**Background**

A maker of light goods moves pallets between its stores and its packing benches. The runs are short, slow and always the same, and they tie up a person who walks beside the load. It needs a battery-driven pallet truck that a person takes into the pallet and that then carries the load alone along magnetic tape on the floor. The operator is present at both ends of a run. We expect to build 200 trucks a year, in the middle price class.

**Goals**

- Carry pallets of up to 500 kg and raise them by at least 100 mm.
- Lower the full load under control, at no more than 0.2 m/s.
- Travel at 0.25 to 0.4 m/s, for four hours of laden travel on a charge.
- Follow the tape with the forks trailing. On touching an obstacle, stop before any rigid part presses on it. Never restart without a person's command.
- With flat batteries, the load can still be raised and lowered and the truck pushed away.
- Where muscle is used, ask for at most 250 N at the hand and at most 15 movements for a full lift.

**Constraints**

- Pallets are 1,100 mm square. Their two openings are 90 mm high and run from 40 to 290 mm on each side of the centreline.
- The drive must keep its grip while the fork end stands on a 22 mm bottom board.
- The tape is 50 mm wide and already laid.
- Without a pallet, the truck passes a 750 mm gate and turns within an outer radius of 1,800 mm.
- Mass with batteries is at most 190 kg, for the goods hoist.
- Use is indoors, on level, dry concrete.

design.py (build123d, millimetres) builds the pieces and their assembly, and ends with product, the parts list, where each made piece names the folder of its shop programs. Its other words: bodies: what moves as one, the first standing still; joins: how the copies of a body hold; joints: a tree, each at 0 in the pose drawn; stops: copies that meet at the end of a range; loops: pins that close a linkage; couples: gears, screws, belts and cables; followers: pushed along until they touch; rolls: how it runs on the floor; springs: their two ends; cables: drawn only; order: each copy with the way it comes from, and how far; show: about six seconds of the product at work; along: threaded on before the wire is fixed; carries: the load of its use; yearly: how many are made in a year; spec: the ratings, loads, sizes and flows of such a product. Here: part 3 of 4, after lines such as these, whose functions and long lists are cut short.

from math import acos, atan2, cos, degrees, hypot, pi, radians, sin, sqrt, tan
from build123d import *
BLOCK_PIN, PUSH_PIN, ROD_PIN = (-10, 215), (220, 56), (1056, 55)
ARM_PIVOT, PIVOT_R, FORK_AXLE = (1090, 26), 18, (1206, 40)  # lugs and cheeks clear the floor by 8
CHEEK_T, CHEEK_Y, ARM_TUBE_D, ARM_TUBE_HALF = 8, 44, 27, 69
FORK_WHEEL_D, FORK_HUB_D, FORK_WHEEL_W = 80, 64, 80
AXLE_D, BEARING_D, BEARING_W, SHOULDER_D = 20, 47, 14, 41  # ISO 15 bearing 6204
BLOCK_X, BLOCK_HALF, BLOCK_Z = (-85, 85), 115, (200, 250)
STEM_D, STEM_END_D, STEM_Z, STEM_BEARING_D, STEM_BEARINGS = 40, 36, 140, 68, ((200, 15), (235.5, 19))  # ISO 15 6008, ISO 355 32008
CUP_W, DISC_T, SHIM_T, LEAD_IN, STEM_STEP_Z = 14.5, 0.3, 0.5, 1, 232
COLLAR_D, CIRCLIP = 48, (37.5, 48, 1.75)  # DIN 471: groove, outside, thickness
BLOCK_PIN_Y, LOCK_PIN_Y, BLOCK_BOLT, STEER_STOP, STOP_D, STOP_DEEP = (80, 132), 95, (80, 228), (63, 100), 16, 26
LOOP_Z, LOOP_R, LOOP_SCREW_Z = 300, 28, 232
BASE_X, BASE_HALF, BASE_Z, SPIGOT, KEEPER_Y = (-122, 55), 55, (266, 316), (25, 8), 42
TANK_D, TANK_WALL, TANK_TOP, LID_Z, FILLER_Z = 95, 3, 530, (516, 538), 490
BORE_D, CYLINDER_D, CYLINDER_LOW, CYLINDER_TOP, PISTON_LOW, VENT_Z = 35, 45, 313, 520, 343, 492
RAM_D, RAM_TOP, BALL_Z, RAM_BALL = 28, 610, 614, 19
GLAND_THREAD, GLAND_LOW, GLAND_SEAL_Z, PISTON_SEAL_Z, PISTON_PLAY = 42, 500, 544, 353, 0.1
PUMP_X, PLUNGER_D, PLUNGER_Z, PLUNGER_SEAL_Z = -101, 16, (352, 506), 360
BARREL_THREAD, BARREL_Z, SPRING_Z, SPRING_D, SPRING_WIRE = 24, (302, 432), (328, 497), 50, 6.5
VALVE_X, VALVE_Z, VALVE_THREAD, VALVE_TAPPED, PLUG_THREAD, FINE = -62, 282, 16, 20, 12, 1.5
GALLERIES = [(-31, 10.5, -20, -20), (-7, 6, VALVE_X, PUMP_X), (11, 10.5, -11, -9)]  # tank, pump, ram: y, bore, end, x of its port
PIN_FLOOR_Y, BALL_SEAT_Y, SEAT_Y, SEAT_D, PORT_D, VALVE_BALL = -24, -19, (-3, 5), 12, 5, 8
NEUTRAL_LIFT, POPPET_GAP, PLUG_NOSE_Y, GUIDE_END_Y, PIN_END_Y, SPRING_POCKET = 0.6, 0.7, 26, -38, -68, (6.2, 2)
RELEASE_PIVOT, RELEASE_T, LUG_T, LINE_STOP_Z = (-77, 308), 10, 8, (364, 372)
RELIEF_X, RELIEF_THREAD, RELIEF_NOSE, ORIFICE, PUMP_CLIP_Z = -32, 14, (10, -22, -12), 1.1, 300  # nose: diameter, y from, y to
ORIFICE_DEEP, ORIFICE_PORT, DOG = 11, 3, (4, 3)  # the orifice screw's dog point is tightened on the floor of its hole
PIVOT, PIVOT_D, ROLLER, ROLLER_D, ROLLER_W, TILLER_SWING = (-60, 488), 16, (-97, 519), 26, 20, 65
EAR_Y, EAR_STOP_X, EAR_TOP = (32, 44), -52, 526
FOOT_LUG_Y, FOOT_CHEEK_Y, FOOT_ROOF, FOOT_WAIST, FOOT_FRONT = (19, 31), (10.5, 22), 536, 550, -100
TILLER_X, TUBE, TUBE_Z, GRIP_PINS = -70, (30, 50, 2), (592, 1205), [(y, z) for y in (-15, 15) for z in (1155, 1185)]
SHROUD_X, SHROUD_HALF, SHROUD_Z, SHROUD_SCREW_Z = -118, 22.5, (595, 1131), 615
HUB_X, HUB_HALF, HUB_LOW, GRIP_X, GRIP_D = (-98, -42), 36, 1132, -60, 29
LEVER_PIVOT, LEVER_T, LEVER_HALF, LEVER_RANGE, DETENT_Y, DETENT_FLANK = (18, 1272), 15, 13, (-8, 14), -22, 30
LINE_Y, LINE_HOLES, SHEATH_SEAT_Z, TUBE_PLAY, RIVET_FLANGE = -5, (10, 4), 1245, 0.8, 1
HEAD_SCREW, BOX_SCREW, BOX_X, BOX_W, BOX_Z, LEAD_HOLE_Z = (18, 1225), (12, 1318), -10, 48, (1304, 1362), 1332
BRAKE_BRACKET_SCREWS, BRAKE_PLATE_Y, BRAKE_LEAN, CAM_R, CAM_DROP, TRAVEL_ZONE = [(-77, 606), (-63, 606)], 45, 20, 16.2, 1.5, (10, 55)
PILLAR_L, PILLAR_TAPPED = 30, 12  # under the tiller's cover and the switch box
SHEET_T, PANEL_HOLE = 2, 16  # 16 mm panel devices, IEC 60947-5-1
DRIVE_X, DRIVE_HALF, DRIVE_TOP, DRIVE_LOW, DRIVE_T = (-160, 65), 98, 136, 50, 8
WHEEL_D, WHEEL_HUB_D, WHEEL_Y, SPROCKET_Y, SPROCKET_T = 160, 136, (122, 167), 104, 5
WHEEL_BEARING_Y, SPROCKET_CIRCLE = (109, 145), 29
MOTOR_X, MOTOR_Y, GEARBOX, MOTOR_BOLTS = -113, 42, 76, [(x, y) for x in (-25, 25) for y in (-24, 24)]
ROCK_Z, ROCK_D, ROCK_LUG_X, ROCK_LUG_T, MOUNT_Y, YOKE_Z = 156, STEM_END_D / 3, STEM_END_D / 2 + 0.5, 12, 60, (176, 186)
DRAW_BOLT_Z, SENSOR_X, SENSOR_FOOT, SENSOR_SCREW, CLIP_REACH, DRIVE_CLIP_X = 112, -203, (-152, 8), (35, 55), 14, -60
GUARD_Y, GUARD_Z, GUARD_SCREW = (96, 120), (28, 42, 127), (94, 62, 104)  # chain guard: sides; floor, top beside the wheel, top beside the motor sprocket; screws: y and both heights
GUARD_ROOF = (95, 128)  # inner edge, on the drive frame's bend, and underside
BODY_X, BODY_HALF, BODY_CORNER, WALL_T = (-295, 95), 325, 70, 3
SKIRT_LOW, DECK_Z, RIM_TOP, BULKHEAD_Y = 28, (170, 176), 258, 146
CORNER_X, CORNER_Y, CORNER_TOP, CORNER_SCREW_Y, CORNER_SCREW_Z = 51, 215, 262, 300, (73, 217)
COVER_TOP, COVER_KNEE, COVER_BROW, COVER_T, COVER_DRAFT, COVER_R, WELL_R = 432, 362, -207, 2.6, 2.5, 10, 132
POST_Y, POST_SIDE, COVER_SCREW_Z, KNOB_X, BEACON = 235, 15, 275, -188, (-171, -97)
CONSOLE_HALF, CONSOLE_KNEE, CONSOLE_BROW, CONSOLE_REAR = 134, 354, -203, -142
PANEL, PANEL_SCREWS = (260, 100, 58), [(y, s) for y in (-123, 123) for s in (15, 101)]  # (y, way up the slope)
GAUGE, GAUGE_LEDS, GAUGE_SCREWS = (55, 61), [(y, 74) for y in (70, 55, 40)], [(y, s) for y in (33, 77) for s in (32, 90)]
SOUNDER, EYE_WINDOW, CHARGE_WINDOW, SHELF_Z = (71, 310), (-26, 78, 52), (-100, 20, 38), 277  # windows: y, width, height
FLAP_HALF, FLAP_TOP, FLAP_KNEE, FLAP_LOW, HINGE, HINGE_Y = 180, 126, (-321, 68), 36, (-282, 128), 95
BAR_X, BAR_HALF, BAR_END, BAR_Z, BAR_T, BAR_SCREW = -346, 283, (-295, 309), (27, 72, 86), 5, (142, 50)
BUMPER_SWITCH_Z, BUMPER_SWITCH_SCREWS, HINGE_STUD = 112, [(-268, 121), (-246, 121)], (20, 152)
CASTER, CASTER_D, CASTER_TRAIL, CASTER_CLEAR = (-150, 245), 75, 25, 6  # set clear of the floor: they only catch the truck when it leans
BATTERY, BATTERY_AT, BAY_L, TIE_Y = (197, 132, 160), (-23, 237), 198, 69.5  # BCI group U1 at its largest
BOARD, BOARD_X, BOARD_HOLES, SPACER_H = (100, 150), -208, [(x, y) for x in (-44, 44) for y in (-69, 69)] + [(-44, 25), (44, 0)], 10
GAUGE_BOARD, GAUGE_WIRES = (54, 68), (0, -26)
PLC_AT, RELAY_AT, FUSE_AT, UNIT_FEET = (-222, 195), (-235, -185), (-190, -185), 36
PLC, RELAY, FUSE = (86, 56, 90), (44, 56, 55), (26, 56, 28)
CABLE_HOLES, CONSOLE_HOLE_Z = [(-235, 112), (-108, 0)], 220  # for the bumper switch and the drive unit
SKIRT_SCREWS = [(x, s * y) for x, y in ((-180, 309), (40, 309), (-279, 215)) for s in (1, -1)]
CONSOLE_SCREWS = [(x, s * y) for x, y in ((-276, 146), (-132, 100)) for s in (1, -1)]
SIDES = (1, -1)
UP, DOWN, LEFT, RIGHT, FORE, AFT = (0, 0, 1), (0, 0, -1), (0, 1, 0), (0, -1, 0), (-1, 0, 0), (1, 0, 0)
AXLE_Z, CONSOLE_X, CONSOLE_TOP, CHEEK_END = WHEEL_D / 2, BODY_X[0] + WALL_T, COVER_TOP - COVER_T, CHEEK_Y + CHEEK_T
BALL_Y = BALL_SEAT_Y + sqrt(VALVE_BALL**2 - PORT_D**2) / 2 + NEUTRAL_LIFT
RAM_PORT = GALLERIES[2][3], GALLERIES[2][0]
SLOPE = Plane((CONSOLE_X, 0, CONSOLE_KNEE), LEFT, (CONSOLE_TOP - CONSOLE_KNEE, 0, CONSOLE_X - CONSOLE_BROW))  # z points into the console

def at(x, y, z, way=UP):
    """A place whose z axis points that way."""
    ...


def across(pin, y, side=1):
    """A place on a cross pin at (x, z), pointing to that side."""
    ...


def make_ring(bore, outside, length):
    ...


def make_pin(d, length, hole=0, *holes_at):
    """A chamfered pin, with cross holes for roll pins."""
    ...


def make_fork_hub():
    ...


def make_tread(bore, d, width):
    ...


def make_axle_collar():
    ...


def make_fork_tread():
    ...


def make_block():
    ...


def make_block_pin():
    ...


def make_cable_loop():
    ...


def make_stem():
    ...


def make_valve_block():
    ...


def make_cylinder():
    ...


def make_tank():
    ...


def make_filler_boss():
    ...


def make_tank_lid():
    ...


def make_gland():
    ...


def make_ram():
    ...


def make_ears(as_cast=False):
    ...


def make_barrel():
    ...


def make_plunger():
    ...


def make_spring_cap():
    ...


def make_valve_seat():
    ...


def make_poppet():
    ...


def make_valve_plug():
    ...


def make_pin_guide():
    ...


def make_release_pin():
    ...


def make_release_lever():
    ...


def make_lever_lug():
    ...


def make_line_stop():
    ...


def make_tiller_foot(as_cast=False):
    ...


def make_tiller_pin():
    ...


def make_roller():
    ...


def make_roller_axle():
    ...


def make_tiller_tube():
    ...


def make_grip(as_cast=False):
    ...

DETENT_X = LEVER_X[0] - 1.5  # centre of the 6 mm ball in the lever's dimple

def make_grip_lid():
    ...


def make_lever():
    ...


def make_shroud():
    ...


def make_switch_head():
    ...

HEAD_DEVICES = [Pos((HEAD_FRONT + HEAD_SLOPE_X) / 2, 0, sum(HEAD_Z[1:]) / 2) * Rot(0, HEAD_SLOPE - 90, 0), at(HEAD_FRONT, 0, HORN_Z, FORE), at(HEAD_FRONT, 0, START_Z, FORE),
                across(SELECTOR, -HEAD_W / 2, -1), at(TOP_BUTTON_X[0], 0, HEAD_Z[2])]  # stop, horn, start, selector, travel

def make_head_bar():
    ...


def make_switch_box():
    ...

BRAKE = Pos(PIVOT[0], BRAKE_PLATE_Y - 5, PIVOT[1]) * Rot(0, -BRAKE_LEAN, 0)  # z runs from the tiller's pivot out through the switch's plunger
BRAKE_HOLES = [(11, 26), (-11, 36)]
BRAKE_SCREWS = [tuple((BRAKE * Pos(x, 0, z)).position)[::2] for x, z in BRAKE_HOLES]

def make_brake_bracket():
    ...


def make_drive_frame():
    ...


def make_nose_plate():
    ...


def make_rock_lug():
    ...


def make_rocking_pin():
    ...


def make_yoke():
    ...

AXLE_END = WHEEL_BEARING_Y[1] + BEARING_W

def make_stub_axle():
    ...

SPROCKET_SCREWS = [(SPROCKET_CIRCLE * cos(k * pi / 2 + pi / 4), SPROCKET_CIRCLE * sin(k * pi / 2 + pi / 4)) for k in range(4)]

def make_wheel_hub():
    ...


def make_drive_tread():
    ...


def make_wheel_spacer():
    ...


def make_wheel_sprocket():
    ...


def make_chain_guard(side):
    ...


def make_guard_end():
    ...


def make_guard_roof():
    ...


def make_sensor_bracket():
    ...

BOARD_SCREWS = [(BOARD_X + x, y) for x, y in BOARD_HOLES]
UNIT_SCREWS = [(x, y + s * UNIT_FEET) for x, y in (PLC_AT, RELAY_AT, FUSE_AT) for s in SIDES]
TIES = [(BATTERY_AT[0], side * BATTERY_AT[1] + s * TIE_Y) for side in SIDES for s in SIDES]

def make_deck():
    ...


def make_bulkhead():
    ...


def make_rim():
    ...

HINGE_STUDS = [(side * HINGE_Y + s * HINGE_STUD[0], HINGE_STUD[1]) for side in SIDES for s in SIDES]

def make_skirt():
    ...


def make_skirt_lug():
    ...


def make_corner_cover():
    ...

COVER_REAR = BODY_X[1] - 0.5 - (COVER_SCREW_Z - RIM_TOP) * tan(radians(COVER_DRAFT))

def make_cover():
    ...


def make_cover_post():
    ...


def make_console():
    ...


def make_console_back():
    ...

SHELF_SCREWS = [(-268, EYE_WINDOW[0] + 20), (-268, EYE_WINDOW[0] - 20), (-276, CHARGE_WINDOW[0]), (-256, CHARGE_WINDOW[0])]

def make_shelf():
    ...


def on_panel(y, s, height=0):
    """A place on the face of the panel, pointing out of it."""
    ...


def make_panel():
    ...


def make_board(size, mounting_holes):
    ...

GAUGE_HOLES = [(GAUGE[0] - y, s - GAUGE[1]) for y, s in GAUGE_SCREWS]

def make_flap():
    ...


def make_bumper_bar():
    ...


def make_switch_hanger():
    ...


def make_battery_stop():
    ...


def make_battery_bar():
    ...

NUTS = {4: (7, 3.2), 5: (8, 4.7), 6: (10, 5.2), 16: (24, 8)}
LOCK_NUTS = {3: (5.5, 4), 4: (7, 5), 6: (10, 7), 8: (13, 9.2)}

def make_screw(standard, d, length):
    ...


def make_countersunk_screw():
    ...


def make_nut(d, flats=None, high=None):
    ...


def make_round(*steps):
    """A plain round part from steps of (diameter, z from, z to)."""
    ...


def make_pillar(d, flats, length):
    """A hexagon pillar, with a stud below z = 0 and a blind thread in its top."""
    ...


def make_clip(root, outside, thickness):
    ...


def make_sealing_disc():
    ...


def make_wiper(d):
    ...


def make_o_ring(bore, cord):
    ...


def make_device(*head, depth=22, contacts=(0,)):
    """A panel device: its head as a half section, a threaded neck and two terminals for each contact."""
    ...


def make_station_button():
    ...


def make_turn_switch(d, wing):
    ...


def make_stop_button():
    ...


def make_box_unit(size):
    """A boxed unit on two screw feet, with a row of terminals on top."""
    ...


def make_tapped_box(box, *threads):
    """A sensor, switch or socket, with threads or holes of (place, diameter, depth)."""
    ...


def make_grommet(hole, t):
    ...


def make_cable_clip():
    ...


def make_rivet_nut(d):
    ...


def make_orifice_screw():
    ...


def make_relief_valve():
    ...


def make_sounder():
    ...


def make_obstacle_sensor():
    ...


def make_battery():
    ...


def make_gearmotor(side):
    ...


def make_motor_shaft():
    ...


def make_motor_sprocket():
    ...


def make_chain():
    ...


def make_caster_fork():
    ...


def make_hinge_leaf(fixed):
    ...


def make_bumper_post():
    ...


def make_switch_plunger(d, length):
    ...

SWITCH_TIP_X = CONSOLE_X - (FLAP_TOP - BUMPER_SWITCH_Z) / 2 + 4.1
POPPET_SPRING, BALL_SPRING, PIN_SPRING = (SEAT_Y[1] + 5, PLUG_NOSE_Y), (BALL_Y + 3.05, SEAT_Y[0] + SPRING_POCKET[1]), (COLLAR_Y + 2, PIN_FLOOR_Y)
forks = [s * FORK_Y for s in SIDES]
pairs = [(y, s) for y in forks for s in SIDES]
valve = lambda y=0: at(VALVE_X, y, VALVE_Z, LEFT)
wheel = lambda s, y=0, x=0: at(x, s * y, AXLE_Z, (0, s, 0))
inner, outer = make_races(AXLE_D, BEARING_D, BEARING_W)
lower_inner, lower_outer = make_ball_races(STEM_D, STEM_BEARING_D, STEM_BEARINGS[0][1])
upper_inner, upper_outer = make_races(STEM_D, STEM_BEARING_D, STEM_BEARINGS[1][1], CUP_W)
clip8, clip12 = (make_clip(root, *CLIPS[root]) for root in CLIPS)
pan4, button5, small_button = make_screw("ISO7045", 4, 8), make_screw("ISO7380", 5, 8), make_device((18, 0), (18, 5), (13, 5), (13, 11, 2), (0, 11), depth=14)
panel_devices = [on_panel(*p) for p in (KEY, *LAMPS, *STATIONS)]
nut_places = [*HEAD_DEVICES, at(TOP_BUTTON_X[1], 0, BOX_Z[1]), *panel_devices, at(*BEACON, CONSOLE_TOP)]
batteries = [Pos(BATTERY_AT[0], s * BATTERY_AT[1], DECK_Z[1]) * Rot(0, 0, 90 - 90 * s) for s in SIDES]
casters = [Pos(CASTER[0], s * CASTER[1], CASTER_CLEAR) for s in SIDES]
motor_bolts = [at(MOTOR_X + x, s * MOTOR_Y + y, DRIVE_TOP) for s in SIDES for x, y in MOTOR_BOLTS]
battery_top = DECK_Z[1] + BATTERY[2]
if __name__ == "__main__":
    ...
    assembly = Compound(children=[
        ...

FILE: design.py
        *[at(FORK_AXLE[0], y + s * (CHEEK_Y + CHEEK_T / 2), FORK_AXLE[1] - 16) * make_ring(2.4, 4, 32) for y, s in pairs],  # Axle roll pin
        *[across(FORK_AXLE, y + s * FORK_WHEEL_W / 2, s) * make_axle_collar() for y, s in pairs],  # Axle collar

        *[across(FORK_AXLE, y) * make_fork_hub() for y in forks],  # Fork wheel hub
        *[across(FORK_AXLE, y) * make_fork_tread() for y in forks],  # Fork wheel tread
        *[across(FORK_AXLE, y + s * FORK_WHEEL_W / 2, -s) * inner for y, s in pairs],  # Fork bearing inner
        *[across(FORK_AXLE, y + s * FORK_WHEEL_W / 2, -s) * outer for y, s in pairs],  # Fork bearing outer

        Pos() * make_block(),  # Base block
        *[across(BLOCK_PIN, s * BLOCK_PIN_Y[0], s) * make_block_pin() for s in SIDES],  # Block pin
        *[at(BLOCK_PIN[0], s * LOCK_PIN_Y, BLOCK_Z[0]) * make_ring(3.6, 6, 40) for s in SIDES],  # Block roll pin
        *[at(STEER_STOP[0], s * STEER_STOP[1], BLOCK_Z[1] - STOP_DEEP) * make_pin(STOP_D, 50) for s in SIDES],  # Steering stop
        Pos() * make_cable_loop(),  # Cable loop
        at(BLOCK_X[1] + SHEET_T, 0, LOOP_SCREW_Z, AFT) * button5,  # Loop screw
        at(0, 0, STEM_BEARINGS[0][0]) * lower_inner,  # Lower bearing inner
        at(0, 0, STEM_BEARINGS[0][0]) * lower_outer,  # Lower bearing outer
        at(0, 0, STEM_BEARINGS[1][0]) * upper_inner,  # Upper bearing inner
        at(0, 0, STEM_BEARINGS[1][0]) * upper_outer,  # Upper bearing outer
        at(0, 0, sum(STEM_BEARINGS[1])) * make_sealing_disc(),  # Sealing disc
        at(0, 0, STEM_BEARINGS[0][0] - SHIM_T) * make_ring(STEM_D + 0.1, STEM_D + 10, SHIM_T),  # Stem shim
        at(0, 0, STEM_BEARINGS[0][0] - SHIM_T - CIRCLIP[2] - 0.02) * make_clip(*CIRCLIP),  # Stem circlip
        Pos() * make_stem(),  # Stem
        Pos() * make_valve_block(),  # Valve block
        Pos() * make_cylinder(),  # Cylinder
        Pos() * make_tank(),  # Tank
        Pos() * make_tank_lid(),  # Tank lid
        Pos() * make_ears(),  # Ear bracket
        at(TANK_D / 2 - 5, 0, FILLER_Z, AFT) * make_filler_boss(),  # Filler boss
        at(TANK_D / 2 + 8, 0, FILLER_Z, AFT) * make_round((10, -9, 0), (17, 0, 7)),  # Filler plug
        *[at(VALVE_X + s * (RELEASE_T + LUG_T + 1) / 2, 0, 0) * make_lever_lug() for s in SIDES],  # Lever lug
        Pos() * make_line_stop(),  # Line stop
        at(*RAM_PORT, CYLINDER_LOW - ORIFICE_DEEP) * make_orifice_screw(),  # Orifice screw
        at(RELIEF_X, 0, VALVE_Z, LEFT) * make_relief_valve(),  # Relief valve
        at(BASE_X[1], 0, PUMP_CLIP_Z, AFT) * make_cable_clip(),  # Cable clip
        at(BASE_X[1] + 1.6, 0, PUMP_CLIP_Z, AFT) * button5,  # Clip screw
        *[at(BASE_X[0] + 1, y, VALVE_Z, FORE) * make_round((PLUG_THREAD, -7, 0)) for y, *_ in GALLERIES],  # Gallery plug
        Pos() * make_gland(),  # Gland
        at(0, 0, LID_Z[1] - 1) * make_o_ring(42, 2.5),  # Gland seal

        at(0, 0, GLAND_SEAL_Z) * make_o_ring(27.5, 2.5),  # Ram seal
        at(0, 0, LID_Z[1] + 15) * make_wiper(RAM_D),  # Ram wiper
        Pos() * make_ram(),  # Ram
        at(0, 0, PISTON_SEAL_Z) * make_o_ring(29, 3.5),  # Piston seal
        at(0, 0, BALL_Z) * Sphere(RAM_BALL / 2),  # Ram ball
        Pos(PUMP_X, 0, 0) * make_barrel(),  # Pump barrel
        at(PUMP_X, 0, BASE_Z[1] - 0.8) * make_o_ring(24, 2),  # Barrel seal
        at(PUMP_X, 0, BARREL_Z[1]) * make_wiper(PLUNGER_D),  # Plunger wiper
        Pos(PUMP_X, 0, 0) * make_plunger(),  # Plunger
        at(PUMP_X, 0, PLUNGER_SEAL_Z) * make_o_ring(11.5, 2.5),  # Plunger seal
        Pos(PUMP_X, 0, 0) * make_spring_cap(),  # Spring cap
        at(PUMP_X, 0, SPRING_Z[0]) * make_ring(SPRING_D - 2 * SPRING_WIRE, SPRING_D, SPRING_Z[1] - SPRING_Z[0]),  # Return spring
        valve(BALL_Y) * Sphere(VALVE_BALL / 2),  # Inlet ball
        valve(BALL_SPRING[0]) * make_ring(5.2, 6, BALL_SPRING[1] - BALL_SPRING[0]),  # Ball spring
        valve() * make_valve_seat(),  # Valve seat
        valve() * make_poppet(),  # Poppet
        valve(POPPET_SPRING[0]) * make_ring(6.4, 8, POPPET_SPRING[1] - POPPET_SPRING[0]),  # Poppet spring
        valve() * make_valve_plug(),  # Valve plug
        *[valve(s * (BASE_HALF - 0.8)) * make_o_ring(16, 2) for s in SIDES],  # Plug seal
        valve() * make_release_pin(),  # Release pin

        valve(-BASE_HALF) * make_o_ring(5, 1.8),  # Pin seal
        valve(PIN_SPRING[0]) * make_ring(7.6, 10, PIN_SPRING[1] - PIN_SPRING[0]),  # Pin spring
        valve() * make_pin_guide(),  # Pin guide
        Pos() * make_release_lever(),  # Release lever
        at(VALVE_X - 14, *RELEASE_PIVOT, AFT) * make_pin(6, 28),  # Release pivot
        at(VALVE_X, PIN_END_Y - 25, VALVE_Z, RIGHT) * make_round((6, -25, 0)),  # Adjuster
        at(VALVE_X, RELEASE_PIVOT[0] - 7, VALVE_Z, RIGHT) * make_nut(6),  # Adjuster nut

        Pos() * make_tiller_foot(),  # Tiller foot
        Pos() * make_tiller_tube(),  # Tiller tube
        at(TILLER_X - TUBE[0] / 2, 0, SHROUD_SCREW_Z, FORE) * make_rivet_nut(5),  # Cover rivet nut
        *[across(p, TUBE[1] / 2) * make_rivet_nut(4) for p in BRAKE_BRACKET_SCREWS],  # Bracket rivet nut
        *[across(PIVOT, s * FOOT_LUG_Y[0], s) * make_ring(PIVOT_D, PIVOT_D + 2, 12) for s in SIDES],  # Tiller bush
        *[across(PIVOT, s * FOOT_LUG_Y[0], s) * make_tiller_pin() for s in SIDES],  # Tiller pin
        *[at(PIVOT[0], s * sum(EAR_Y) / 2, PIVOT[1] - 15) * make_ring(3, 5, 30) for s in SIDES],  # Tiller roll pin
        across(ROLLER, -ROLLER_W / 2) * make_roller(),  # Roller
        across(ROLLER, -ROLLER_W / 2) * make_ring(10, 12, ROLLER_W),  # Roller bush
        across(ROLLER, 0) * make_roller_axle(),  # Roller axle
        *[across(ROLLER, s * (FOOT_CHEEK_Y[1] + 0.42), s) * clip8 for s in SIDES],  # Roller ring
        Pos() * make_grip(),  # Grip
        *[at(TILLER_X - 22.5, y, z, AFT) * make_ring(5, 8, 45) for y, z in GRIP_PINS],  # Grip roll pin
        at(HUB_X[1] - 42, *LEVER_PIVOT, AFT) * make_pin(6, 40),  # Lever pivot
        Pos() * make_lever(),  # Control lever
        Pos() * make_grip_lid(),  # Grip lid
        at(DETENT_X, DETENT_Y, LEVER_PIVOT[1]) * Sphere(3),  # Detent ball
        at(DETENT_X - 19, DETENT_Y, LEVER_PIVOT[1], AFT) * make_ring(4.4, 6, 16.9),  # Detent spring
        Pos() * make_shroud(),  # Tiller cover
        Pos() * make_switch_head(),  # Switch head
        Pos() * make_head_bar(),  # Head bar
        at(TILLER_X - TUBE[0] / 2 - RIVET_FLANGE, 0, SHROUD_SCREW_Z, FORE) * make_pillar(5, 8, PILLAR_L),  # Tiller cover spacer
        at(SHROUD_X, 0, SHROUD_SCREW_Z, FORE) * make_screw("ISO7045", 5, 10),  # Tiller cover screw
        *[at(HUB_X[1] - 11, s * HEAD_SCREW[0], HEAD_SCREW[1], AFT) * make_screw("ISO4762", 4, 50) for s in SIDES],  # Head screw
        Pos() * make_switch_box(),  # Switch box
        *[at(HUB_X[1], s * BOX_SCREW[0], BOX_SCREW[1], AFT) * make_pillar(4, 7, PILLAR_L) for s in SIDES],  # Box spacer
        *[at(BOX_X, s * BOX_SCREW[0], BOX_SCREW[1], AFT) * make_screw("ISO4762", 4, 10) for s in SIDES],  # Box screw
        HEAD_DEVICES[0] * make_stop_button(),  # Emergency stop
        HEAD_DEVICES[1] * small_button,  # Horn button
        HEAD_DEVICES[2] * make_device((22, 0), (22, 8), (16, 8), (16, 13), (27, 14), (27, 20, 2), (17, 20), (17, 19), (0, 19), contacts=(3, -3)),  # Start button
        HEAD_DEVICES[3] * make_turn_switch(28, (6, 20, 9)),  # Selector
        *[place * small_button for place in nut_places[4:6]],  # Travel button
        Pos() * make_brake_bracket(),  # Brake switch bracket
        *[across(p, TUBE[1] / 2 + RIVET_FLANGE + SHEET_T) * make_screw("ISO7045", 4, 12) for p in BRAKE_BRACKET_SCREWS],  # Bracket screw
        BRAKE * make_tapped_box((-14, 14, -5, 5, 23, 39), (at(0, 0, CAM_R), 4.1, 19), *[(across(p, -5), 3.2, 10) for p in BRAKE_HOLES]),  # Brake switch
        BRAKE * Pos(0, 0, CAM_R) * make_switch_plunger(4, 18.5),  # Brake switch plunger
        *[at(x, BRAKE_PLATE_Y - 10, z, RIGHT) * make_screw("ISO7045", 3, 16) for x, z in BRAKE_SCREWS],  # Brake switch screw
        *[across(p, BRAKE_PLATE_Y + SHEET_T) * make_nut(3, *LOCK_NUTS[3]) for p in BRAKE_SCREWS],  # Brake switch nut

        Pos() * make_drive_frame(),  # Drive frame
        Pos() * make_nose_plate(),  # Nose plate
        *[Pos(s * (ROCK_LUG_X + ROCK_LUG_T / 2), 0, 0) * make_rock_lug() for s in SIDES],  # Rocking lug
        *[wheel(s) * make_stub_axle() for s in SIDES],  # Stub axle
        at(0, 0, ROCK_Z, AFT) * make_rocking_pin(),  # Rocking pin
        *[at(s * (ROCK_LUG_X + ROCK_LUG_T + 0.32), 0, ROCK_Z, (s, 0, 0)) * clip8 for s in SIDES],  # Rocking pin ring
        Pos() * make_yoke(),  # Yoke
        *[at(0, s * MOUNT_Y, DRIVE_TOP) * make_round((8, -20, 60), (40, 0, YOKE_Z[0] - DRIVE_TOP)) for s in SIDES],  # Rubber mount
        *[at(0, s * MOUNT_Y, YOKE_Z[1]) * make_nut(8, *LOCK_NUTS[8]) for s in SIDES],  # Mount nut
        Pos(MOTOR_X, MOTOR_Y, AXLE_Z) * make_gearmotor(1),  # Left gearmotor
        Pos(MOTOR_X, -MOTOR_Y, AXLE_Z) * make_gearmotor(-1),  # Right gearmotor
        wheel(1, x=MOTOR_X) * make_motor_shaft(),  # Left motor shaft
        wheel(-1, x=MOTOR_X) * make_motor_shaft(),  # Right motor shaft
        *[place * make_ring(6.4, 12, 1.6) for place in motor_bolts],  # Motor washer
        *[place * Pos(0, 0, 1.6) * make_screw("ISO4762", 6, 20) for place in motor_bolts],  # Motor bolt
        *[at(DRIVE_X[0] - 6, s * MOTOR_Y, DRAW_BOLT_Z, FORE) * make_screw("ISO4762", 6, 25) for s in SIDES],  # Draw bolt
        *[wheel(s, x=MOTOR_X) * make_motor_sprocket() for s in SIDES],  # Motor sprocket
        *[wheel(s, SPROCKET_Y + SPROCKET_T, MOTOR_X) * make_ring(6.4, 22, 2) for s in SIDES],  # Sprocket washer
        *[wheel(s, SPROCKET_Y + SPROCKET_T + 2, MOTOR_X) * make_screw("ISO4762", 6, 12) for s in SIDES],  # Sprocket bolt
        *[Pos(0, s * (SPROCKET_Y + SPROCKET_T / 2), 0) * make_chain() for s in SIDES],  # Chain
        Pos() * make_chain_guard(1),  # Left chain guard
        Pos() * make_chain_guard(-1),  # Right chain guard
        *[Pos(x, 0, 0) * Rot(0, 0, 90 - 90 * s) * make_guard_end() for s in SIDES for x in (DRIVE_X[0] - SHEET_T / 2, DRIVE_X[1] + SHEET_T / 2)],  # Guard end
        *[at(x, s * GUARD_SCREW[0], z, way) * pan4 for x, way in ((DRIVE_X[0] - SHEET_T, FORE), (DRIVE_X[1] + SHEET_T, AFT)) for s in SIDES for z in GUARD_SCREW[1:]],  # Guard screw
        *[Pos(sum(DRIVE_X) / 2, s * (GUARD_ROOF[0] + GUARD_Y[1]) / 2, GUARD_ROOF[1]) * make_guard_roof() for s in SIDES],  # Guard roof
        *[wheel(s) * make_wheel_hub() for s in SIDES],  # Drive wheel hub
        *[wheel(s, sum(WHEEL_Y) / 2) * make_drive_tread() for s in SIDES],  # Drive wheel tread
        *[wheel(s) * make_wheel_sprocket() for s in SIDES],  # Wheel sprocket
        *[wheel(s) * at(x, y, SPROCKET_Y, DOWN) * make_screw("ISO7380", 5, 12) for s in SIDES for x, y in SPROCKET_SCREWS],  # Sprocket screw
        *[wheel(s, y) * inner for s in SIDES for y in WHEEL_BEARING_Y],  # Wheel bearing inner
        *[wheel(s, y) * outer for s in SIDES for y in WHEEL_BEARING_Y],  # Wheel bearing outer
        *[wheel(s, WHEEL_BEARING_Y[0] + BEARING_W) * make_wheel_spacer() for s in SIDES],  # Wheel spacer
        *[wheel(s, AXLE_END) * make_ring(8.4, 28, 3) for s in SIDES],  # Axle washer
        *[wheel(s, AXLE_END + 3) * make_screw("ISO4762", 8, 16) for s in SIDES],  # Axle bolt
        at(DRIVE_CLIP_X, -CLIP_REACH, DRIVE_TOP) * Rot(0, 0, 90) * make_cable_clip(),  # Cable clip
        at(DRIVE_CLIP_X, -CLIP_REACH, DRIVE_TOP + 1.6) * button5,  # Clip screw
        Pos() * make_sensor_bracket(),  # Sensor bracket
        *[at(SENSOR_FOOT[0], s * SENSOR_FOOT[1], DRIVE_TOP + WALL_T) * make_screw("ISO7380", 5, 10) for s in SIDES],  # Sensor bracket screw
        Pos() * make_tapped_box((SENSOR_X + WALL_T, SENSOR_X + 23, -58, 58, 30, 68), *[(at(SENSOR_X + WALL_T, s * SENSOR_SCREW[0], SENSOR_SCREW[1], AFT), 4, 8) for s in SIDES]),  # Guide sensor
        *[at(SENSOR_X, s * SENSOR_SCREW[0], SENSOR_SCREW[1], FORE) * pan4 for s in SIDES],  # Guide sensor screw

        Pos() * make_deck(),  # Deck
        *[at(*p, DECK_Z[0]) * make_grommet(20, DECK_Z[1] - DECK_Z[0]) for p in CABLE_HOLES],  # Grommet
        Pos() * make_bulkhead(),  # Bulkhead
        Pos() * make_rim(),  # Rim
        *[Pos(0, s * POST_Y, 0) * make_cover_post() for s in SIDES],  # Cover post
        *[Pos(BATTERY_AT[0] - BAY_L / 2, s * BATTERY_AT[1], DECK_Z[1]) * make_battery_stop() for s in SIDES],  # Battery stop
        Pos() * make_switch_hanger(),  # Switch hanger
        *[at(BLOCK_X[0] - 6, s * BLOCK_BOLT[0], BLOCK_BOLT[1], FORE) * make_screw("ISO4762", 12, 25) for s in SIDES],  # Chassis bolt
        *[place * make_round((12, 90.2, 100), (50, 100, 106), (16, 106, 190)) for place in casters],  # Caster stem
        *[place * make_caster_fork() for place in casters],  # Caster fork
        *[place * at(CASTER_TRAIL, 0, CASTER_D / 2, LEFT) * make_tread(10.1, CASTER_D, 30) for place in casters],  # Caster wheel
        *[place * at(0, 0, z - CASTER_CLEAR) * make_nut(16) for place in casters for z in (DECK_Z[0] - NUTS[16][1], DECK_Z[1])],  # Caster nut
        Pos() * make_skirt(),  # Skirt
        *[Pos(x, y, DECK_Z[0]) * Rot(0, 0, turn) * make_skirt_lug() for (x, y), turn in zip(SKIRT_SCREWS, (-90, 90, -90, 90, 0, 0))],  # Skirt lug
        *[at(x, y, DECK_Z[1]) * make_screw("ISO4762", 6, 12) for x, y in SKIRT_SCREWS],  # Skirt screw
        *[Pos(0, 0, (SKIRT_LOW + CORNER_TOP) / 2) * Rot(turn, 0, 0) * make_corner_cover() for turn in (0, 180)],  # Corner cover
        *[at(BODY_X[1] + SHEET_T, s * CORNER_SCREW_Y, z, AFT) * make_screw("ISO7380", 5, 10) for s in SIDES for z in CORNER_SCREW_Z],  # Corner screw
        *[at(BODY_X[1] - WALL_T, s * CORNER_SCREW_Y, z, FORE) * make_nut(5) for z in CORNER_SCREW_Z for s in SIDES],  # Corner nut
        Pos() * make_flap(),  # Flap
        *[Pos(0, s * HINGE_Y, 0) * make_hinge_leaf(True) for s in SIDES],  # Hinge
        *[Pos(0, s * HINGE_Y, 0) * make_hinge_leaf(False) for s in SIDES],  # Hinge leaf
        *[at(BODY_X[0], y, z, AFT) * make_round((4, 0, 10)) for y, z in HINGE_STUDS],  # Hinge stud
        *[at(CONSOLE_X + 1.5, y, z, AFT) * make_nut(4, *LOCK_NUTS[4]) for y, z in HINGE_STUDS],  # Hinge nut
        *[at(FLAP_KNEE[0], s * BAR_SCREW[0], BAR_SCREW[1], FORE) * make_bumper_post() for s in SIDES],  # Bumper post
        Pos() * make_bumper_bar(),  # Bumper bar
        *[at(BAR_X, s * BAR_SCREW[0], BAR_SCREW[1], FORE) * make_countersunk_screw() for s in SIDES],  # Bumper screw
        Pos() * make_tapped_box((-281, -238, -10, 10, BUMPER_SWITCH_Z - 14, BUMPER_SWITCH_Z + 14), (at(-281, 0, BUMPER_SWITCH_Z, AFT), 7.1, 33),
                                *[(across(p, -10), 4.3, 20) for p in BUMPER_SWITCH_SCREWS]),  # Bumper switch
        at(SWITCH_TIP_X, 0, BUMPER_SWITCH_Z, AFT) * make_switch_plunger(7, 37.9),  # Bumper switch plunger
        *[across(p, -10, -1) * make_screw("ISO4762", 4, 25) for p in BUMPER_SWITCH_SCREWS],  # Bumper switch screw
        *[place * make_battery() for place in batteries],  # Battery
        *[place * Pos(0, 0, BATTERY[2]) * make_battery_bar() for place in batteries],  # Battery bar
        *[at(x, y, DECK_Z[0] + 180) * make_round((6, -180, 0)) for x, y in TIES],  # Tie rod
        *[at(x, y, battery_top + 4) * make_nut(6, *LOCK_NUTS[6]) for x, y in TIES],  # Tie nut

        at(*PLC_AT, DECK_Z[1]) * make_box_unit(PLC),  # Controller
        at(*RELAY_AT, DECK_Z[1]) * make_box_unit(RELAY),  # Power relay
        at(*FUSE_AT, DECK_Z[1]) * make_box_unit(FUSE),  # Fuse block
        *[at(x, y, DECK_Z[1] + 3) * pan4 for x, y in UNIT_SCREWS],  # Unit screw
        *[at(x, y, DECK_Z[1]) * (make_nut(3, 5.5, SPACER_H) + make_round((3, -5, 2))) for x, y in BOARD_SCREWS],  # Board pillar
        at(BOARD_X, 0, DECK_Z[1] + SPACER_H) * make_board(BOARD, BOARD_HOLES),  # Driver board
        *[at(x, y, DECK_Z[1] + SPACER_H + 1.6) * make_screw("ISO7045", 3, 6) for x, y in BOARD_SCREWS],  # Board screw
        Pos() * make_console(),  # Console
        Pos() * make_console_back(),  # Console back
        at(CONSOLE_REAR - SHEET_T - 2, 0, CONSOLE_HOLE_Z, AFT) * make_grommet(40, SHEET_T),  # Console grommet
        Pos() * make_shelf(),  # Shelf
        *[SLOPE.location * Pos(*p, SHEET_T) * make_nut(4) for p in PANEL_SCREWS],  # Console nut
        at(KNOB_X, 0, CONSOLE_TOP - SHEET_T, DOWN) * make_nut(5),  # Knob nut
        *[at(x, y, DECK_Z[1] + SHEET_T) * pan4 for x, y in CONSOLE_SCREWS],  # Console screw
        at(CONSOLE_X, *SOUNDER, FORE) * Rot(0, 0, 180) * make_sounder(),  # Sounder
        *[at(CONSOLE_X + SHEET_T, SOUNDER[0] + s * 30, SOUNDER[1], AFT) * pan4 for s in SIDES],  # Sounder screw
        Pos() * make_obstacle_sensor(),  # Obstacle sensor
        Pos() * make_tapped_box((-289, -246, CHARGE_WINDOW[0] - 8, CHARGE_WINDOW[0] + 8, SHELF_Z, SHELF_Z + 36), *[(at(*p, SHELF_Z), 4, 8) for p in SHELF_SCREWS[2:]],
                                *[(at(-289, CHARGE_WINDOW[0], SHELF_Z + z, AFT), 9, 12) for z in (16, 28)]),  # Charging socket
        *[at(x, y, SHELF_Z - SHEET_T, DOWN) * pan4 for x, y in SHELF_SCREWS],  # Shelf screw
        Pos() * make_panel(),  # Panel

        *[on_panel(*p) * pan4 for p in PANEL_SCREWS],  # Panel screw
        panel_devices[0] * make_turn_switch(32, (2.4, 16, 14)),  # Key switch
        *[place * make_device((20, 0), (20, 4), (16, 4), (16, 12, 4), (0, 12)) for place in panel_devices[1:4]],  # Lamp
        *[place * make_station_button() for place in panel_devices[4:]],  # Station button
        nut_places[-1] * make_device((58, 0), (58, 8), (40, 42, 3), (0, 42)),  # Beacon
        *[place * Pos(0, 0, -SHEET_T - 4) * make_ring(PANEL_HOLE, 20, 4) for place in nut_places],  # Ring nut
        *[on_panel(*p, -SHEET_T - SPACER_H) * make_nut(3, 5.5, SPACER_H) for p in GAUGE_SCREWS],  # Gauge pillar
        on_panel(*GAUGE, -SHEET_T - SPACER_H - 1.6) * make_board(GAUGE_BOARD, GAUGE_HOLES),  # Gauge board
        *[on_panel(*p, height) * Rot(turn, 0, 0) * make_screw("ISO7045", 3, 6) for height, turn in ((0, 0), (-SHEET_T - SPACER_H - 1.6, 180)) for p in GAUGE_SCREWS],  # Gauge screw
        *[on_panel(*p, -SHEET_T - SPACER_H) * make_round((5.8, 0, 6), (5, 6, 14)) for p in GAUGE_LEDS],  # Gauge light
        Pos() * make_cover(),  # Cover
        at(KNOB_X, 0, COVER_TOP + 0.05) * make_round((5, -10, 0), (12, 0, 4), (19, 4, 11)),  # Knob screw
        *[at(COVER_REAR + 0.2, s * POST_Y, COVER_SCREW_Z, AFT) * button5 for s in SIDES],  # Cover screw
    ])


# ---------------------------------------------------------------- the product

def copies(text):
    """'Cheek 1 3, Arm bush 1-2, Head' names Cheek-1, Cheek-3, Arm bush-1, Arm bush-2 and Head-1."""
    names = []
    for item in text.split(","):
        name = item.strip().rstrip("0123456789- ")
        for run in item.strip()[len(name):].split() or ["1"]:
            names += [f"{name}-{k}" for k in range(int(run.split("-")[0]), int(run.split("-")[-1]) + 1)]
    return names


def made(material, finish, names, **more):
    return {n: {"folder": n.lower().replace(" ", "_"), "material": material, "finish": finish, **more} for n in names.split(", ")}


def bought(what, names, finish=None, material=None, **more):
    return {n: {"bought": what, **({"finish": finish, "material": material} if finish else {}), **more} for n in names.split(", ")}


def thread(male, d, pitch, start, end):
    return {"male": male, "d": d, "pitch": pitch, "from": list(start), "to": list(end)}


def axial(male, d, pitch, z0, z1):
    return [thread(male, d, pitch, (0, 0, z0), (0, 0, z1))]


def taps(d, pitch, way, depth, *starts):
    return [thread(False, d, pitch, p, Vector(p) + Vector(way) * depth) for p in starts]


def device(what, names, finish, grams=15):
    return bought(what, names, finish, "PC", grams=grams, threads=axial(True, PANEL_HOLE, 1, 0, -10))


def join(kind, many, few):
    """Joins each copy of the first list to its share of the second."""
    many, few = copies(many), copies(few)
    return [[a, few[k * len(few) // len(many)], kind] for k, a in enumerate(many)]


def put(text, way=None, travel=40, **more):
    step = {"put": [text] if text[0] == "@" else copies(text), **more}
    return {**step, "from": list(way), "travel": travel} if way else step


def both_sides(name, travel, first=1, way=LEFT):
    """Two copies that go in from opposite sides."""
    return [put(f"{name} {first + k}", Vector(way) * s, travel) for k, s in enumerate(SIDES)]


def group(name, *steps):
    return {"group": name, "steps": list(steps)}


def members(*steps):
    """The copies that some steps bring in."""
    return [c for step in steps for c in (members(*step["steps"]) if "steps" in step else step["put"]) if c[0] != "@"]


def hinge(name, on, moves, point, axis, **more):
    return {"name": name, "type": "hinge", "on": on, "moves": moves, "at": list(point), "axis": list(axis), **more}


def slide(name, on, moves, point, axis, travel, **more):
    return {**hinge(name, on, moves, point, axis, range=list(travel), **more), "type": "slide"}


def xz(pin, y=0):
    return [pin[0], y, pin[1]]


S355, S235, DC01, C45, ALLOY, BAR = "structural steel S355", "mild steel S235", "steel DC01", "steel C45", "alloy steel 42CrMo4", "free-cutting steel 11SMnPb30"
YELLOW, GREY, LIGHT, ZINC, BLACK = "#e3a81c paint", "#6d7278 paint", "#c9ccce paint", "zinc steel", "black plastic"
ON_VALVE = lambda y: [VALVE_X, y, VALVE_Z]
OUT_OF_PANEL, RELEASE_RATIO, HANDS = -SLOPE.z_dir, 0.3, ("left", "right")
GEARMOTOR = "bevel gearmotor 24 V 90 W 60 rpm with spring brake and hand release"
MOTOR_THREADS = taps(6, 1, DOWN, 12, *[(x, y, DRIVE_TOP - DRIVE_T - AXLE_Z) for x, y in MOTOR_BOLTS]) + taps(6, 1, AFT, 16, (-GEARBOX / 2, 0, DRAW_BOLT_Z - AXLE_Z))

SCREWS = {
    "ISO4762 M4x25": "Bumper switch screw", "ISO4762 M4x10": "Box screw", "ISO4762 M4x50": "Head screw", "ISO4762 M6x12": "Skirt screw, Sprocket bolt", "ISO4762 M6x20": "Motor bolt",
    "ISO4762 M6x25": "Draw bolt", "ISO4762 M8x16": "Axle bolt", "ISO4762 M8x20": "Socket screw", "ISO4762 M12x25": "Chassis bolt", "ISO10642 M6x16": "Bumper screw",
    "ISO7380 M5x8": "Loop screw, Clip screw, Cover screw", "ISO7380 M5x10": "Sensor bracket screw, Corner screw", "ISO7380 M5x12": "Sprocket screw",
    "ISO7045 M3x6": "Board screw, Gauge screw", "ISO7045 M3x16": "Brake switch screw", "ISO7045 M4x12": "Bracket screw", "ISO7045 M5x10": "Tiller cover screw",
    "ISO7045 M4x8": "Guard screw, Guide sensor screw, Unit screw, Console screw, Sounder screw, Shelf screw, Panel screw"}

PIECES = {
    **made(S355, YELLOW, "Left fork, Right fork, Fork end, Bridge, Left leg, Right leg, Back plate, Head, Head plate, Head floor, Neck, Socket, Shaft boss"),
    **made(DC01, YELLOW, "Fork tip"),
    **made(S355, GREY, "Rocker tube, Lift arm, Push arm, Push rod, Rod eye, Cheek, Arm tube, Stem, Cylinder, Tank, Filler boss, Lever lug, Line stop, Tiller tube, Nose plate, Rocking lug, Stub axle"),
    **made(S355, GREY, "Valve block", threads=taps(BARREL_THREAD, FINE, DOWN, 17, (PUMP_X, 0, BASE_Z[1])) + taps(RELIEF_THREAD, FINE, LEFT, 15, (RELIEF_X, -BASE_HALF, VALVE_Z))
           + [thread(False, VALVE_THREAD, FINE, ON_VALVE(s * BASE_HALF), ON_VALVE(s * (BASE_HALF - VALVE_TAPPED))) for s in SIDES]),
    **made(S355, GREY, "Tank lid", threads=axial(False, GLAND_THREAD, FINE, CYLINDER_TOP, LID_Z[1] - 2)),
    **made("cast steel", GREY, "Ear bracket, Tiller foot"),
    **made(S235, GREY, "Deck", threads=taps(6, 1, UP, 6, *[(*p, DECK_Z[0]) for p in TIES])),
    **made(S235, GREY, "Drive frame, Bulkhead, Rim, Cover post, Battery stop, Switch hanger, Skirt, Skirt lug, Bumper post"),
    **made(S235, ZINC, "Base block, Yoke, Release lever, Battery bar, Sensor bracket, Fork wheel hub, Drive wheel hub"),
    **made(DC01, LIGHT, "Tiller cover, Switch head, Head bar, Switch box, Console, Console back, Shelf"),
    **made(DC01, GREY, "Corner cover, Flap, Panel, Left chain guard, Right chain guard, Guard end, Guard roof"),
    **made(DC01, ZINC, "Cable loop, Brake switch bracket"),
    **made("aluminium 5052-H32", YELLOW, "Bumper bar"),
    **made(ALLOY, ZINC, "Cross shaft, Push pin, Pivot shaft, Rod pin, Fork axle, Block pin, Tiller pin, Roller axle, Rocking pin"),
    **made(C45, "chrome", "Ram, Plunger"),
    **made(C45, "blackened steel", "Roller, Wheel sprocket"),
    **made(ALLOY, "steel", "Valve seat, Poppet, Release pin"),
    **made(BAR, ZINC, "Rod spacer, Axle collar, Wheel spacer, Spring cap"),
    **made(BAR, ZINC, "Gland", threads=axial(True, GLAND_THREAD, FINE, CYLINDER_TOP + 2, LID_Z[1] - 3)),
    **made(BAR, ZINC, "Pump barrel", threads=axial(True, BARREL_THREAD, FINE, BARREL_Z[0], BASE_Z[1] - 3)),
    **made(BAR, ZINC, "Valve plug", threads=axial(True, VALVE_THREAD, FINE, BASE_HALF - 12, BASE_HALF - 3)),
    **made(BAR, ZINC, "Pin guide", threads=axial(True, VALVE_THREAD, FINE, GUIDE_END_Y, 3 - BASE_HALF)),
    **made("spring steel", "blackened steel", "Return spring"),
    **made("spring steel", "steel", "Ball spring, Poppet spring, Pin spring, Detent spring"),  # each coil is drawn as the sleeve that it fills; the pin spring has 6 turns of 1.2 wire, 13 long when free, and returns the control lever
    **made("TPU", "#8a3a1e rubber", "Fork wheel tread"),  # polyurethane of 95 Shore A
    **made("rubber NR", "#8a3a1e rubber", "Drive wheel tread"),  # both treads are bonded to a band of the hub that is left unplated, blasted and primed
    **made("aluminium A356", "#2b2d30 paint", "Grip"),
    **made("PA12", "#2b2d30 plastic", "Grip lid"),
    **made("PA12", "#c0281e plastic", "Control lever"),
    **made("ABS", "#e9e9e4 plastic", "Cover"),
    **made("FR4", "green", "Driver board, Gauge board"),

    **{name: {"bought": f"{size} with nylon patch"} for size, names in SCREWS.items() for name in names.split(", ")},
    **bought("ISO4026 M6x25", "Adjuster"), **bought("ROD M6x180", "Tie rod"),
    **bought("STUD M4x10", "Hinge stud", GREY, "steel"), **bought("ISO4032 M4", "Console nut"), **bought("ISO4032 M5", "Knob nut, Corner nut"), **bought("ISO4032 M6", "Adjuster nut"),
    **bought("ISO10511 M3", "Brake switch nut"), **bought("ISO10511 M4", "Hinge nut"), **bought("ISO7040 M6", "Tie nut"), **bought("ISO7040 M8", "Mount nut"),
    **bought("ISO4035 M16", "Caster nut"), **bought("ISO7089 M6", "Motor washer"), **bought("ISO7089 M8", "Socket washer"),
    **bought("ISO2338 16x50", "Steering stop"), **bought("ISO2338 6x28", "Release pivot"), **bought("ISO2338 6x40", "Lever pivot"),
    **bought("DIN6799 8", "Roller ring, Rocking pin ring"), **bought("DIN6799 12", "Push pin ring, Pivot ring, Rod pin ring"),
    **bought("circlip DIN 471 40 x 1.75", "Stem circlip", "blackened steel", "spring steel", flexible=True),
    **bought("BALL 19", "Ram ball"), **bought("BALL 8", "Inlet ball"), **bought("BALL 6", "Detent ball"),
    **bought("BEARING 6204", "Fork bearing inner, Fork bearing outer, Wheel bearing inner, Wheel bearing outer"),
    **bought("sealed ball bearing 6008-2RS, 40 x 68 x 15", "Lower bearing inner, Lower bearing outer", "steel", "bearing steel 100Cr6"),
    **bought("taper roller bearing 32008, 40 x 68 x 19", "Upper bearing inner, Upper bearing outer", "steel", "bearing steel 100Cr6"),
    **bought("steel sealing disc for bearing 32008", "Sealing disc", ZINC, "steel"),
    **bought("shim DIN 988 40 x 50 x 0.5", "Stem shim", "steel", "steel"),
    **bought("metal-cased wiper 28 x 36 x 5", "Ram wiper", "black rubber", "rubber NBR"), **bought("metal-cased wiper 16 x 24 x 5", "Plunger wiper", "black rubber", "rubber NBR"),
    **{n: {"bought": f"ORING {size}", "material": "rubber NBR"} for n, size in {"Gland seal": "42x2.5", "Ram seal": "27.5x2.5", "Piston seal": "29x3.5", "Barrel seal": "24x2", "Plunger seal": "11.5x2.5", "Plug seal": "16x2", "Pin seal": "5x1.8"}.items()},
    **{n: {"bought": f"dry bush ISO 3547 {size}", "finish": "bronze", "material": "phosphor bronze"} for n, size in {"Rocker bush": "25 x 28 x 25", "Lift arm bush": "18 x 20 x 15", "Eye bush": "18 x 20 x 20", "Arm bush": "18 x 20 x 20", "Tiller bush": "16 x 18 x 12", "Roller bush": "10 x 12 x 20"}.items()},
    **{n: {"bought": f"spring pin ISO 8752 {size}", "finish": "blackened steel", "material": "spring steel"} for n, size in {"Shaft roll pin": "6 x 40", "Block roll pin": "6 x 40", "Axle roll pin": "4 x 32", "Tiller roll pin": "5 x 30", "Grip roll pin": "8 x 45"}.items()},
    **{n: {"bought": f"hexagon pillar M{d} x {PILLAR_L}, male and female", "finish": ZINC, "material": "steel",  # their studs are set with thread lock
           "threads": axial(True, d, pitch, 0, -2 * d) + axial(False, d, pitch, PILLAR_L - PILLAR_TAPPED, PILLAR_L)} for n, d, pitch in (("Tiller cover spacer", 5, 0.8), ("Box spacer", 4, 0.7))},
    **bought("washer 6.4 x 22 x 2", "Sprocket washer", ZINC, "steel"), **bought("washer 8.4 x 28 x 3", "Axle washer", ZINC, "steel"),
    **bought("taper plug DIN 906 M12x1.5", "Gallery plug", ZINC, "steel", threads=axial(True, PLUG_THREAD, FINE, 0, -7)),
    **bought("pressure relief cartridge M14x1.5 with its seals, set to 120 bar", "Relief valve", ZINC, "steel", threads=axial(True, RELIEF_THREAD, FINE, 0.5 - BASE_HALF, 12.5 - BASE_HALF)),
    **bought("orifice screw M6 x 10 with dog point, bore 1.1", "Orifice screw", "brass", "brass", threads=axial(True, 6, 1, DOG[1], 10)),
    **bought("cushioned P-clip for a bundle of 10", "Cable clip", ZINC, "steel"),
    **{n: {"bought": f"rivet nut M{d}", "finish": ZINC, "material": "steel", "threads": axial(False, d, pitch, -4, -d - 6)} for n, d, pitch in (("Cover rivet nut", 5, 0.8), ("Bracket rivet nut", 4, 0.7))},
    **bought("breather plug M10x1 with sealing ring", "Filler plug", "brass", "brass", threads=axial(True, 10, 1, 0, -9)),
    **bought("rubber bobbin mount 40 x 40, studs M8 x 20", "Rubber mount", "black rubber", "rubber NR", grams=90, threads=axial(True, 8, 1.25, 0, -20) + axial(True, 8, 1.25, 40, 60)),
    **bought(GEARMOTOR, "Left gearmotor, Right gearmotor", "#3a3d42 paint", "aluminium", grams=3800, threads=MOTOR_THREADS),
    **bought(GEARMOTOR, "Left motor shaft, Right motor shaft", "steel", "steel", threads=axial(False, 6, 1, SPROCKET_Y - 9.5, SPROCKET_Y + 4.5)),
    **bought("grommet for a 20 hole", "Grommet", "black rubber", "rubber EPDM"), **bought("grommet for a 40 hole", "Console grommet", "black rubber", "rubber EPDM"),
    **bought("sprocket 06B-1, 17 teeth, bore 15 with keyway", "Motor sprocket", "blackened steel", "steel"),
    **bought("roller chain 06B-1, 46 links", "Chain", "blackened steel", "steel", grams=180),
    **bought("swivel caster 75 with M16 stem", "Caster stem", ZINC, "steel", threads=axial(True, 16, 2, 106, 190)),
    **bought("swivel caster 75 with M16 stem", "Caster fork", ZINC, "steel"), **bought("swivel caster 75 with M16 stem", "Caster wheel", BLACK, "PA6"),
    **bought("spring hinge 64, closing torque 0.8 N m", "Hinge, Hinge leaf", "stainless", "stainless steel 304"),
    **bought("plunger limit switch 24 V 3 A, positive opening", "Bumper switch, Bumper switch plunger", BLACK, "PA6"),
    **bought("microswitch 24 V 3 A, opens when pressed", "Brake switch, Brake switch plunger", BLACK, "PA6"),
    **bought("sealed lead-acid battery 12 V 35 Ah, group U1", "Battery", "#3a3d42 plastic", "ABS", grams=10500),
    **bought("programmable controller 24 V 5 W, transistor outputs", "Controller", "light grey plastic", "ABS", grams=300),  # its program is no part of this design
    **bought("power relay 24 V 40 A with auxiliary contact and coil diode", "Power relay", BLACK, "PA6", grams=120),
    **bought("two-way fuse block with blade fuses of 20 A and 3 A", "Fuse block", BLACK, "PA6", grams=40),
    **bought("magnetic guide sensor 24 V", "Guide sensor", BLACK, "ABS", grams=150, threads=taps(4, 0.7, AFT, 8, *[(SENSOR_X + WALL_T, s * SENSOR_SCREW[0], SENSOR_SCREW[1]) for s in SIDES])),
    **bought("infrared obstacle sensor 24 V", "Obstacle sensor", BLACK, "ABS", grams=150, threads=taps(4, 0.7, UP, 8, *[(*p, SHELF_Z) for p in SHELF_SCREWS[:2]])),
    **bought("two-pole charging socket 50 A", "Charging socket", "#c0281e plastic", "PC", grams=40, threads=taps(4, 0.7, UP, 8, *[(*p, SHELF_Z) for p in SHELF_SCREWS[2:]])),
    **bought("melody sounder 24 V 2 W", "Sounder", "#8d9196 plastic", "ABS", grams=90, threads=taps(4, 0.7, UP, 8, *[(s * 30, 0, 0) for s in SIDES])),
    **device("emergency stop switch, latching, 24 V 3 A", "Emergency stop", "#c0281e plastic"), **device("push button switch 24 V 1 A", "Horn button, Travel button", BLACK),
    **device("mushroom push button switch 24 V 3 A, two contacts", "Start button", "#2c8c46 plastic"), **device("selector switch 24 V 1 A", "Selector", BLACK),
    **device("key switch 24 V 3 A", "Key switch", "chrome"), **device("square push button switch 24 V 1 A", "Station button", "white plastic"),
    **device("pilot lamp 24 V 0.3 W", "Lamp", "#5fc06a plastic"), **device("LED beacon 24 V 2 W", "Beacon", "#f08c14 plastic", 70),
    **bought("ring nut M16x1", "Ring nut", BLACK, "PA6", threads=axial(False, PANEL_HOLE, 1, 0, 4)),
    **bought("hexagon pillar M3 x 10, male and female", "Board pillar", "brass", "brass", threads=axial(True, 3, 0.5, 0, -5) + axial(False, 3, 0.5, 2, SPACER_H)),
    **bought("hexagon pillar M3 x 10, female", "Gauge pillar", "brass", "brass", threads=axial(False, 3, 0.5, 0, SPACER_H)),
    **bought("light-emitting diode 5 mm on spacer", "Gauge light", "#5fc06a plastic", "PC"),
    **bought("knob screw M5 x 10", "Knob screw", BLACK, "steel", threads=axial(True, 5, 0.8, 0, -10)),
}

FRAME = group(
    "fork frame", put("Left fork"), put("Bridge", RIGHT), put("Right fork", RIGHT), put("Fork tip 1-2", AFT), put("Fork end 1-2", FORE), put("Left leg, Right leg", UP), put("Back plate", AFT), *both_sides("Shaft boss", 70),
    group("frame head", put("Head"), put("Head plate 1", FORE), put("Head plate 2", AFT), put("Neck", FORE), put("Socket", FORE), put("Head floor", DOWN)), put("@frame head", UP))
ROCKER = group("rocker", put("Rocker tube"), *both_sides("Lift arm", 70), *both_sides("Push arm", 40), *both_sides("Rocker bush", 30), *both_sides("Lift arm bush", 20))
RODS = [group(f"rod {k}", put(f"Push rod {k}"), put(f"Rod eye {2 * k - 1}", FORE), put(f"Rod eye {2 * k}", AFT), put(f"Eye bush {2 * k - 1}-{2 * k}", LEFT)) for k in (1, 2)]
ARMS = [group(f"arm {k}", put(f"Arm tube {k}"), *both_sides("Cheek", 40, 2 * k - 1), *both_sides("Arm bush", 25, 2 * k - 1)) for k in (1, 2)]
# Each tread is moulded on its hub, not slid on
FORK_WHEELS = [group(f"fork wheel {k}", put(f"Fork wheel hub {k}"), put(f"Fork wheel tread {k}", LEFT, 90),
                     *[put(f"Fork bearing inner {2 * k - j}, Fork bearing outer {2 * k - j}", way, 20) for j, way in ((1, LEFT), (0, RIGHT))]) for k in (1, 2)]
WHEEL_SETS = [group(f"wheel set {k}", ARMS[k - 1], put(f"@arm {k}"), FORK_WHEELS[k - 1], put(f"@fork wheel {k}", AFT, 80), put(f"Axle collar {2 * k - 1}-{2 * k}", UP), put(f"Fork axle {k}", LEFT, 120),
                    put(f"Axle roll pin {2 * k - 1}-{2 * k}", UP), RODS[k - 1], put(f"@rod {k}", UP), put(f"Rod spacer {2 * k - 1}-{2 * k}", UP), put(f"Rod pin {k}", LEFT, 120),
                    put(f"Rod pin ring {2 * k - 1}-{2 * k}", DOWN)) for k in (1, 2)]
FORKS = group(
    "forks", FRAME, put("@fork frame"), ROCKER, put("@rocker", path=[[-14, 0, 51], [-200, 0, 0]]), put("Cross shaft", LEFT, 480), put("Shaft roll pin 1-2", DOWN, 42),
    WHEEL_SETS[0], put("@wheel set 1", DOWN, 100), WHEEL_SETS[1], put("@wheel set 2", DOWN, 100), put("Pivot shaft 1", LEFT, 160), put("Pivot shaft 2", RIGHT, 160), put("Pivot ring 1-4", DOWN),
    put("Push pin 1", path=[[0, 48, 0], [0, 0, -60]]), put("Push pin 2", path=[[0, -48, 0], [0, 0, -60]]), put("Push pin ring 1-2", FORE, 22))
